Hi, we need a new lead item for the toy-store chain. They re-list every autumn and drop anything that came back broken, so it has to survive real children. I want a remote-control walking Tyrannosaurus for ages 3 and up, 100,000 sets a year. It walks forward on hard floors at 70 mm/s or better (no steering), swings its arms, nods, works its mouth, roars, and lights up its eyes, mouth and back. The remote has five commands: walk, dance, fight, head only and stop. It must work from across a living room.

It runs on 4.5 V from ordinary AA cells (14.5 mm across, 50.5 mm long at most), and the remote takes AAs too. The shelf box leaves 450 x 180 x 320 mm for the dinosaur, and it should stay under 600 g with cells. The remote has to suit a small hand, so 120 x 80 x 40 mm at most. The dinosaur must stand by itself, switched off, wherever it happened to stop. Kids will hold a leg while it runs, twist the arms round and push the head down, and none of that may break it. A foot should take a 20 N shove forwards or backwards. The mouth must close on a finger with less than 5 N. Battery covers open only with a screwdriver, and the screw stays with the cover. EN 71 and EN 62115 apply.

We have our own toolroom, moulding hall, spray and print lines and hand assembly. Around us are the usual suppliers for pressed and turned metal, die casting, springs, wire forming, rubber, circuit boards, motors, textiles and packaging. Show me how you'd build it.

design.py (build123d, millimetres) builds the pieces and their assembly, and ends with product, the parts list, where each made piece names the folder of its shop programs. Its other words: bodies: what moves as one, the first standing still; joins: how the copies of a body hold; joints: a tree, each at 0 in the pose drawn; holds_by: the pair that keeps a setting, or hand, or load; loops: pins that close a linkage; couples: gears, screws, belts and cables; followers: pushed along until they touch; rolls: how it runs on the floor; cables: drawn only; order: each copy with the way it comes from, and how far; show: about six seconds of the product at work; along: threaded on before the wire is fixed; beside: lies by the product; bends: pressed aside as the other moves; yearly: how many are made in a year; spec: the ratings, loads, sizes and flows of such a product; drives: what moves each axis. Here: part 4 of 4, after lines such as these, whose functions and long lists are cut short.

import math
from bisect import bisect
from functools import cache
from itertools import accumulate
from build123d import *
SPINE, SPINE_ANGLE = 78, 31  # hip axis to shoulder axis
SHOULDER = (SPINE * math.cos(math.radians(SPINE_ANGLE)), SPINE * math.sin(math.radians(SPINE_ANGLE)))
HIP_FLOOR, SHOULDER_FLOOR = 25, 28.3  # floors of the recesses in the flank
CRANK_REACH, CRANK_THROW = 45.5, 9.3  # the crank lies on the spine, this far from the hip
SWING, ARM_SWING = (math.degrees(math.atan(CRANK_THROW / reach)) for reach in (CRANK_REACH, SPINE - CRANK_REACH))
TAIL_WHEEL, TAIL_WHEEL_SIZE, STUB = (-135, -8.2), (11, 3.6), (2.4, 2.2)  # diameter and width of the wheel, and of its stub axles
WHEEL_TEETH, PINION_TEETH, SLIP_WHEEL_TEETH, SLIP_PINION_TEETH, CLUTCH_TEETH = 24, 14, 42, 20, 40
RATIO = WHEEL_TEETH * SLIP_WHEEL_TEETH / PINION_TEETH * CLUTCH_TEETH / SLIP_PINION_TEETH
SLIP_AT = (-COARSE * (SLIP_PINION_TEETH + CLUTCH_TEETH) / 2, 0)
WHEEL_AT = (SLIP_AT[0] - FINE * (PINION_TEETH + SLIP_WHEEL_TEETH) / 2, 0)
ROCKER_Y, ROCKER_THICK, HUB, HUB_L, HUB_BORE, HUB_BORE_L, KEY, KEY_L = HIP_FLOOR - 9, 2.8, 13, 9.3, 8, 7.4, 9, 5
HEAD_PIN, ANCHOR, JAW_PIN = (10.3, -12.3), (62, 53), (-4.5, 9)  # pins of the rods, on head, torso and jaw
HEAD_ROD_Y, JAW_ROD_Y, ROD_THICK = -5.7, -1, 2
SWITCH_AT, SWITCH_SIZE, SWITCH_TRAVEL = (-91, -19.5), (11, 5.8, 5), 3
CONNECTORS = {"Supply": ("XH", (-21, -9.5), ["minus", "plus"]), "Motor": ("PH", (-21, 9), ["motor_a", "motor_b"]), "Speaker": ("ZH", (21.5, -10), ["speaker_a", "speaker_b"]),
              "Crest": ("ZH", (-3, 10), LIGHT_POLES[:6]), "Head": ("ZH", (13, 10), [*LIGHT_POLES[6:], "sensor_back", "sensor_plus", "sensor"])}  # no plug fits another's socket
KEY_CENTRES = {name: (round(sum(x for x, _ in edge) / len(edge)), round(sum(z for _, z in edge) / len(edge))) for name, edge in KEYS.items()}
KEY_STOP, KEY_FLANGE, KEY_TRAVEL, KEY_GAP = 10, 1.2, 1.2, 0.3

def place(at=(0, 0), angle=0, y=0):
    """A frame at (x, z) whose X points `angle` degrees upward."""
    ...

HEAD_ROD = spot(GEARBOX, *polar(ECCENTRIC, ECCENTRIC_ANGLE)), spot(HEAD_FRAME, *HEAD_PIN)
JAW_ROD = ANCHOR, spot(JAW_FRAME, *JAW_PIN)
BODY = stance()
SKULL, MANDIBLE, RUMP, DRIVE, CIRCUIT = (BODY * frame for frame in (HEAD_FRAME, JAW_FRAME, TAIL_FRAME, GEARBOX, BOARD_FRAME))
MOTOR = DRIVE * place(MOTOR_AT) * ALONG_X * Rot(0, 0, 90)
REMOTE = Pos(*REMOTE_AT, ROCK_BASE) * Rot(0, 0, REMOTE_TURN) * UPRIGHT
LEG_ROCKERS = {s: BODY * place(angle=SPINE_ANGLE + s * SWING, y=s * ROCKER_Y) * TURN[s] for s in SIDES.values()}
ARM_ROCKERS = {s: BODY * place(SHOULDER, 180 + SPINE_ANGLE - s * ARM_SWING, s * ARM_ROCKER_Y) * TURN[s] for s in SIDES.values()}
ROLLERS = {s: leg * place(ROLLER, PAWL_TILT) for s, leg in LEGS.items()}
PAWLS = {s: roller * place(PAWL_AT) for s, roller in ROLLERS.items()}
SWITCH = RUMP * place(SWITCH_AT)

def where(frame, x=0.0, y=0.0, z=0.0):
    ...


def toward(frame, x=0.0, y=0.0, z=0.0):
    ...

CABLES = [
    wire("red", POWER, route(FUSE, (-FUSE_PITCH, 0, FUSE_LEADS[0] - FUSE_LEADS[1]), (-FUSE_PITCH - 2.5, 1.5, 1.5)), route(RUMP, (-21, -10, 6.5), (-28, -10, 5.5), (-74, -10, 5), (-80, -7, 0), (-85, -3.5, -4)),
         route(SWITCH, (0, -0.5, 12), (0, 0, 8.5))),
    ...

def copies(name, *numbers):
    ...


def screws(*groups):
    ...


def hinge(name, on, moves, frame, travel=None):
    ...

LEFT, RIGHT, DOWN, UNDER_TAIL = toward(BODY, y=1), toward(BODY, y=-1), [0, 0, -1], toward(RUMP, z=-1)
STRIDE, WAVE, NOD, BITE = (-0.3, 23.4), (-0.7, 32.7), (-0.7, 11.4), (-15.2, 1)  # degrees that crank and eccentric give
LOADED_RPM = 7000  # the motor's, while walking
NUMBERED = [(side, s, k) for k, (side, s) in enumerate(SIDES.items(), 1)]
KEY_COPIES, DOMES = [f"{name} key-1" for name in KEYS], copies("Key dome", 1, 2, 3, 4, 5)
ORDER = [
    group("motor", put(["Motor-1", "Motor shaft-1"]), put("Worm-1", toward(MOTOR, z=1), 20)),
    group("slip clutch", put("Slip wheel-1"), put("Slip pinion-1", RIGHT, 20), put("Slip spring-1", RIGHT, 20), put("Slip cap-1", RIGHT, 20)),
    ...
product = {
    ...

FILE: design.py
    "joins": [
        ["Worm-1", "Motor shaft-1", "press"], ["Crank-1", "Crank shaft-1", "press"], ["Crank-2", "Crank shaft-1", "press"], ["Slip cap-1", "Slip wheel-1", "press"],
        ["Left tail-1", "Left torso-1", "snap"], ["Right tail-1", "Right torso-1", "snap"], ["Left tail-1", "Right tail-1", "glue"],
        ["Left jaw-1", "Right jaw-1", "glue"], ["Upper teeth-1", "Left head-1", "glue"], ["Upper teeth-1", "Right head-1", "glue"],
        *([piece, half, "glue"] for piece in ("Lower teeth-1", "Tongue-1") for half in ("Left jaw-1", "Right jaw-1")),
        *([f"{piece}-{k}", f"{side.capitalize()} head-1", "glue"] for side, _, k in NUMBERED for piece in ("Eye", "Green lamp")),
        *([piece, "Right head-1", "glue"] for piece in ("Receiver-1", "Red lamp-1")),
        *([piece, "Crest-1", "glue"] for piece in ("Red lamp-2", "Blue lamp-1", "Green lamp-3")), ["Speaker-1", "Right torso-1", "glue"],
        ["Tyre-1", "Roller-1", "press"], ["Tyre-2", "Roller-2", "press"],
        *([plate, "Cell tray-1", "press"] for plate in ("End contact-1", "End contact-2", "Bridge contact-1", "Slant contact-1")),
        *([plate, "Remote bottom-1", "press"] for plate in ("End contact-3", "End contact-4", "Bridge contact-2")),
        *([f"Cell spring-{k}", plate, "solder"] for k, plate in enumerate(("Slant contact-1", "End contact-2", "Bridge contact-1", "End contact-4", "Bridge contact-2"), 1)),
        ["Fuse-1", "End contact-1", "solder"], ["Cell ribbon-1", "Cell tray-1", "glue"], *([f"{name} header-1", "Main board-1", "solder"] for name in CONNECTORS),
        ["Indicator lamp-1", "Remote board-1", "solder"], *([dome, cap, "press"] for dome, cap in zip(DOMES, KEY_COPIES))],
    "joints": [
        hinge("crank", "torso", "crank", DRIVE), hinge("slip clutch", "torso", "slip clutch", DRIVE * place(SLIP_AT)), hinge("worm wheel", "torso", "worm wheel", DRIVE * place(WHEEL_AT)),
        hinge("worm", "torso", "worm", MOTOR) | {"axis": toward(MOTOR, z=1)},
        hinge("neck", "torso", "head", SKULL, list(NOD)), hinge("jaw", "head", "jaw", MANDIBLE, list(BITE)),
        hinge("tail wheel", "torso", "tail wheel", RUMP * place(TAIL_WHEEL)),
        hinge("eccentric", "crank", "head rod", BODY * place(HEAD_ROD[0], y=HEAD_ROD_Y)), hinge("anchor", "torso", "jaw rod", BODY * place(ANCHOR)),
        *(joint for side, s, _ in NUMBERED for joint in (
            hinge(f"{side} hip", "torso", f"{side} leg", BODY * place(y=s * HIP_FLOOR), sorted(s * end for end in STRIDE)),
            hinge(f"{side} shoulder", "torso", f"{side} arm", BODY * place(SHOULDER, y=s * SHOULDER_FLOOR), sorted(-s * end for end in WAVE)),
            hinge(f"{side} roller", f"{side} leg", f"{side} roller", ROLLERS[s]), hinge(f"{side} pawl", f"{side} leg", f"{side} pawl", PAWLS[s], [-14, 2]))),
        {"name": "switch", "type": "slide", "on": "torso", "moves": "slider", "at": where(SWITCH), "axis": toward(SWITCH, 1), "range": [-SWITCH_TRAVEL, 0], "holds_by": ["Switch slider-1", "Switch-1"]},
        *({"name": f"{name.lower()} key", "type": "slide", "on": "torso", "moves": f"{name.lower()} key", "at": where(REMOTE * place(centre, y=KEY_STOP)), "axis": DOWN, "range": [0, KEY_TRAVEL]}
          for name, centre in KEY_CENTRES.items())],
    "loops": [
        {"between": ["head rod", "head"], "at": where(BODY * place(HEAD_ROD[1], y=HEAD_ROD_Y)), "axis": LEFT},
        {"between": ["jaw rod", "jaw"], "at": where(BODY * place(JAW_ROD[1])), "axis": LEFT},
        *({"between": [f"{side} {limb}", "crank"], "type": "slot", "at": where(rockers[s], math.hypot(reach, CRANK_THROW), ROCKER_THICK / 2), "axis": LEFT, "along": toward(rockers[s], 1)}
          for side, s, _ in NUMBERED for limb, rockers, reach in (("leg", LEG_ROCKERS, CRANK_REACH), ("arm", ARM_ROCKERS, SPINE - CRANK_REACH)))],
    "couples": [
        {"follows": "slip clutch", "drive": "crank", "ratio": -CLUTCH_TEETH / SLIP_PINION_TEETH, "between": ["Slip pinion-1", "Clutch gear-1"]},
        {"follows": "worm wheel", "drive": "slip clutch", "ratio": -SLIP_WHEEL_TEETH / PINION_TEETH, "between": ["Worm wheel-1", "Slip wheel-1"]},
        {"follows": "worm", "drive": "worm wheel", "ratio": WHEEL_TEETH, "between": ["Worm-1", "Worm wheel-1"]}],
    "followers": [{"joint": f"{side} pawl", "between": [f"Pawl-{k}", f"Roller-{k}"], "toward": 1} for side, _, k in NUMBERED],
    "bends": [[dome, "Remote board-1"] for dome in DOMES],
    "drives": [{"joint": "crank", "by": ["Motor-1", "Motor shaft-1"], "rated": 0.044, "peak": 0.075, "speed": round(6 * LOADED_RPM / RATIO), "brake": False}],
    "rolls": {"along": [1, 0, 0], "wheels": [*([f"{side} roller", f"Tyre-{k}"] for side, _, k in NUMBERED), ["tail wheel", "Tail wheel-1"]]},
    "cables": CABLES,
    "beside": ["Remote top-1", "Remote bottom-1", "Remote door-1", "Remote board-1", *KEY_COPIES, *DOMES, "Indicator lamp-1", "Infrared lamp-1", "Bridge contact-2", "Retaining washer-2",
               *copies("End contact", 3, 4), *copies("Cell", 4, 5), *copies("Cell spring", 4, 5), *screws("remote", "remote board", "remote door")],
    "order": ORDER,
    "show": [{"light": True, "seconds": 0.5}, {"move": {"forward key": KEY_TRAVEL}, "seconds": 0.25}, {"move": {"forward key": 0}, "seconds": 0.25},
             {"move": {"crank": 1440, "roll": 400}, "seconds": 5, "steady": True}],
    "spec": {"size": [400, 160, 270], "grams": 490, "volts": 4.5,
             "work": [{"drive": "crank", "by": "motor", "out": "left hip", "travel": round(2 * SWING, 1), "newtons": 80, "rated": 44}]}}
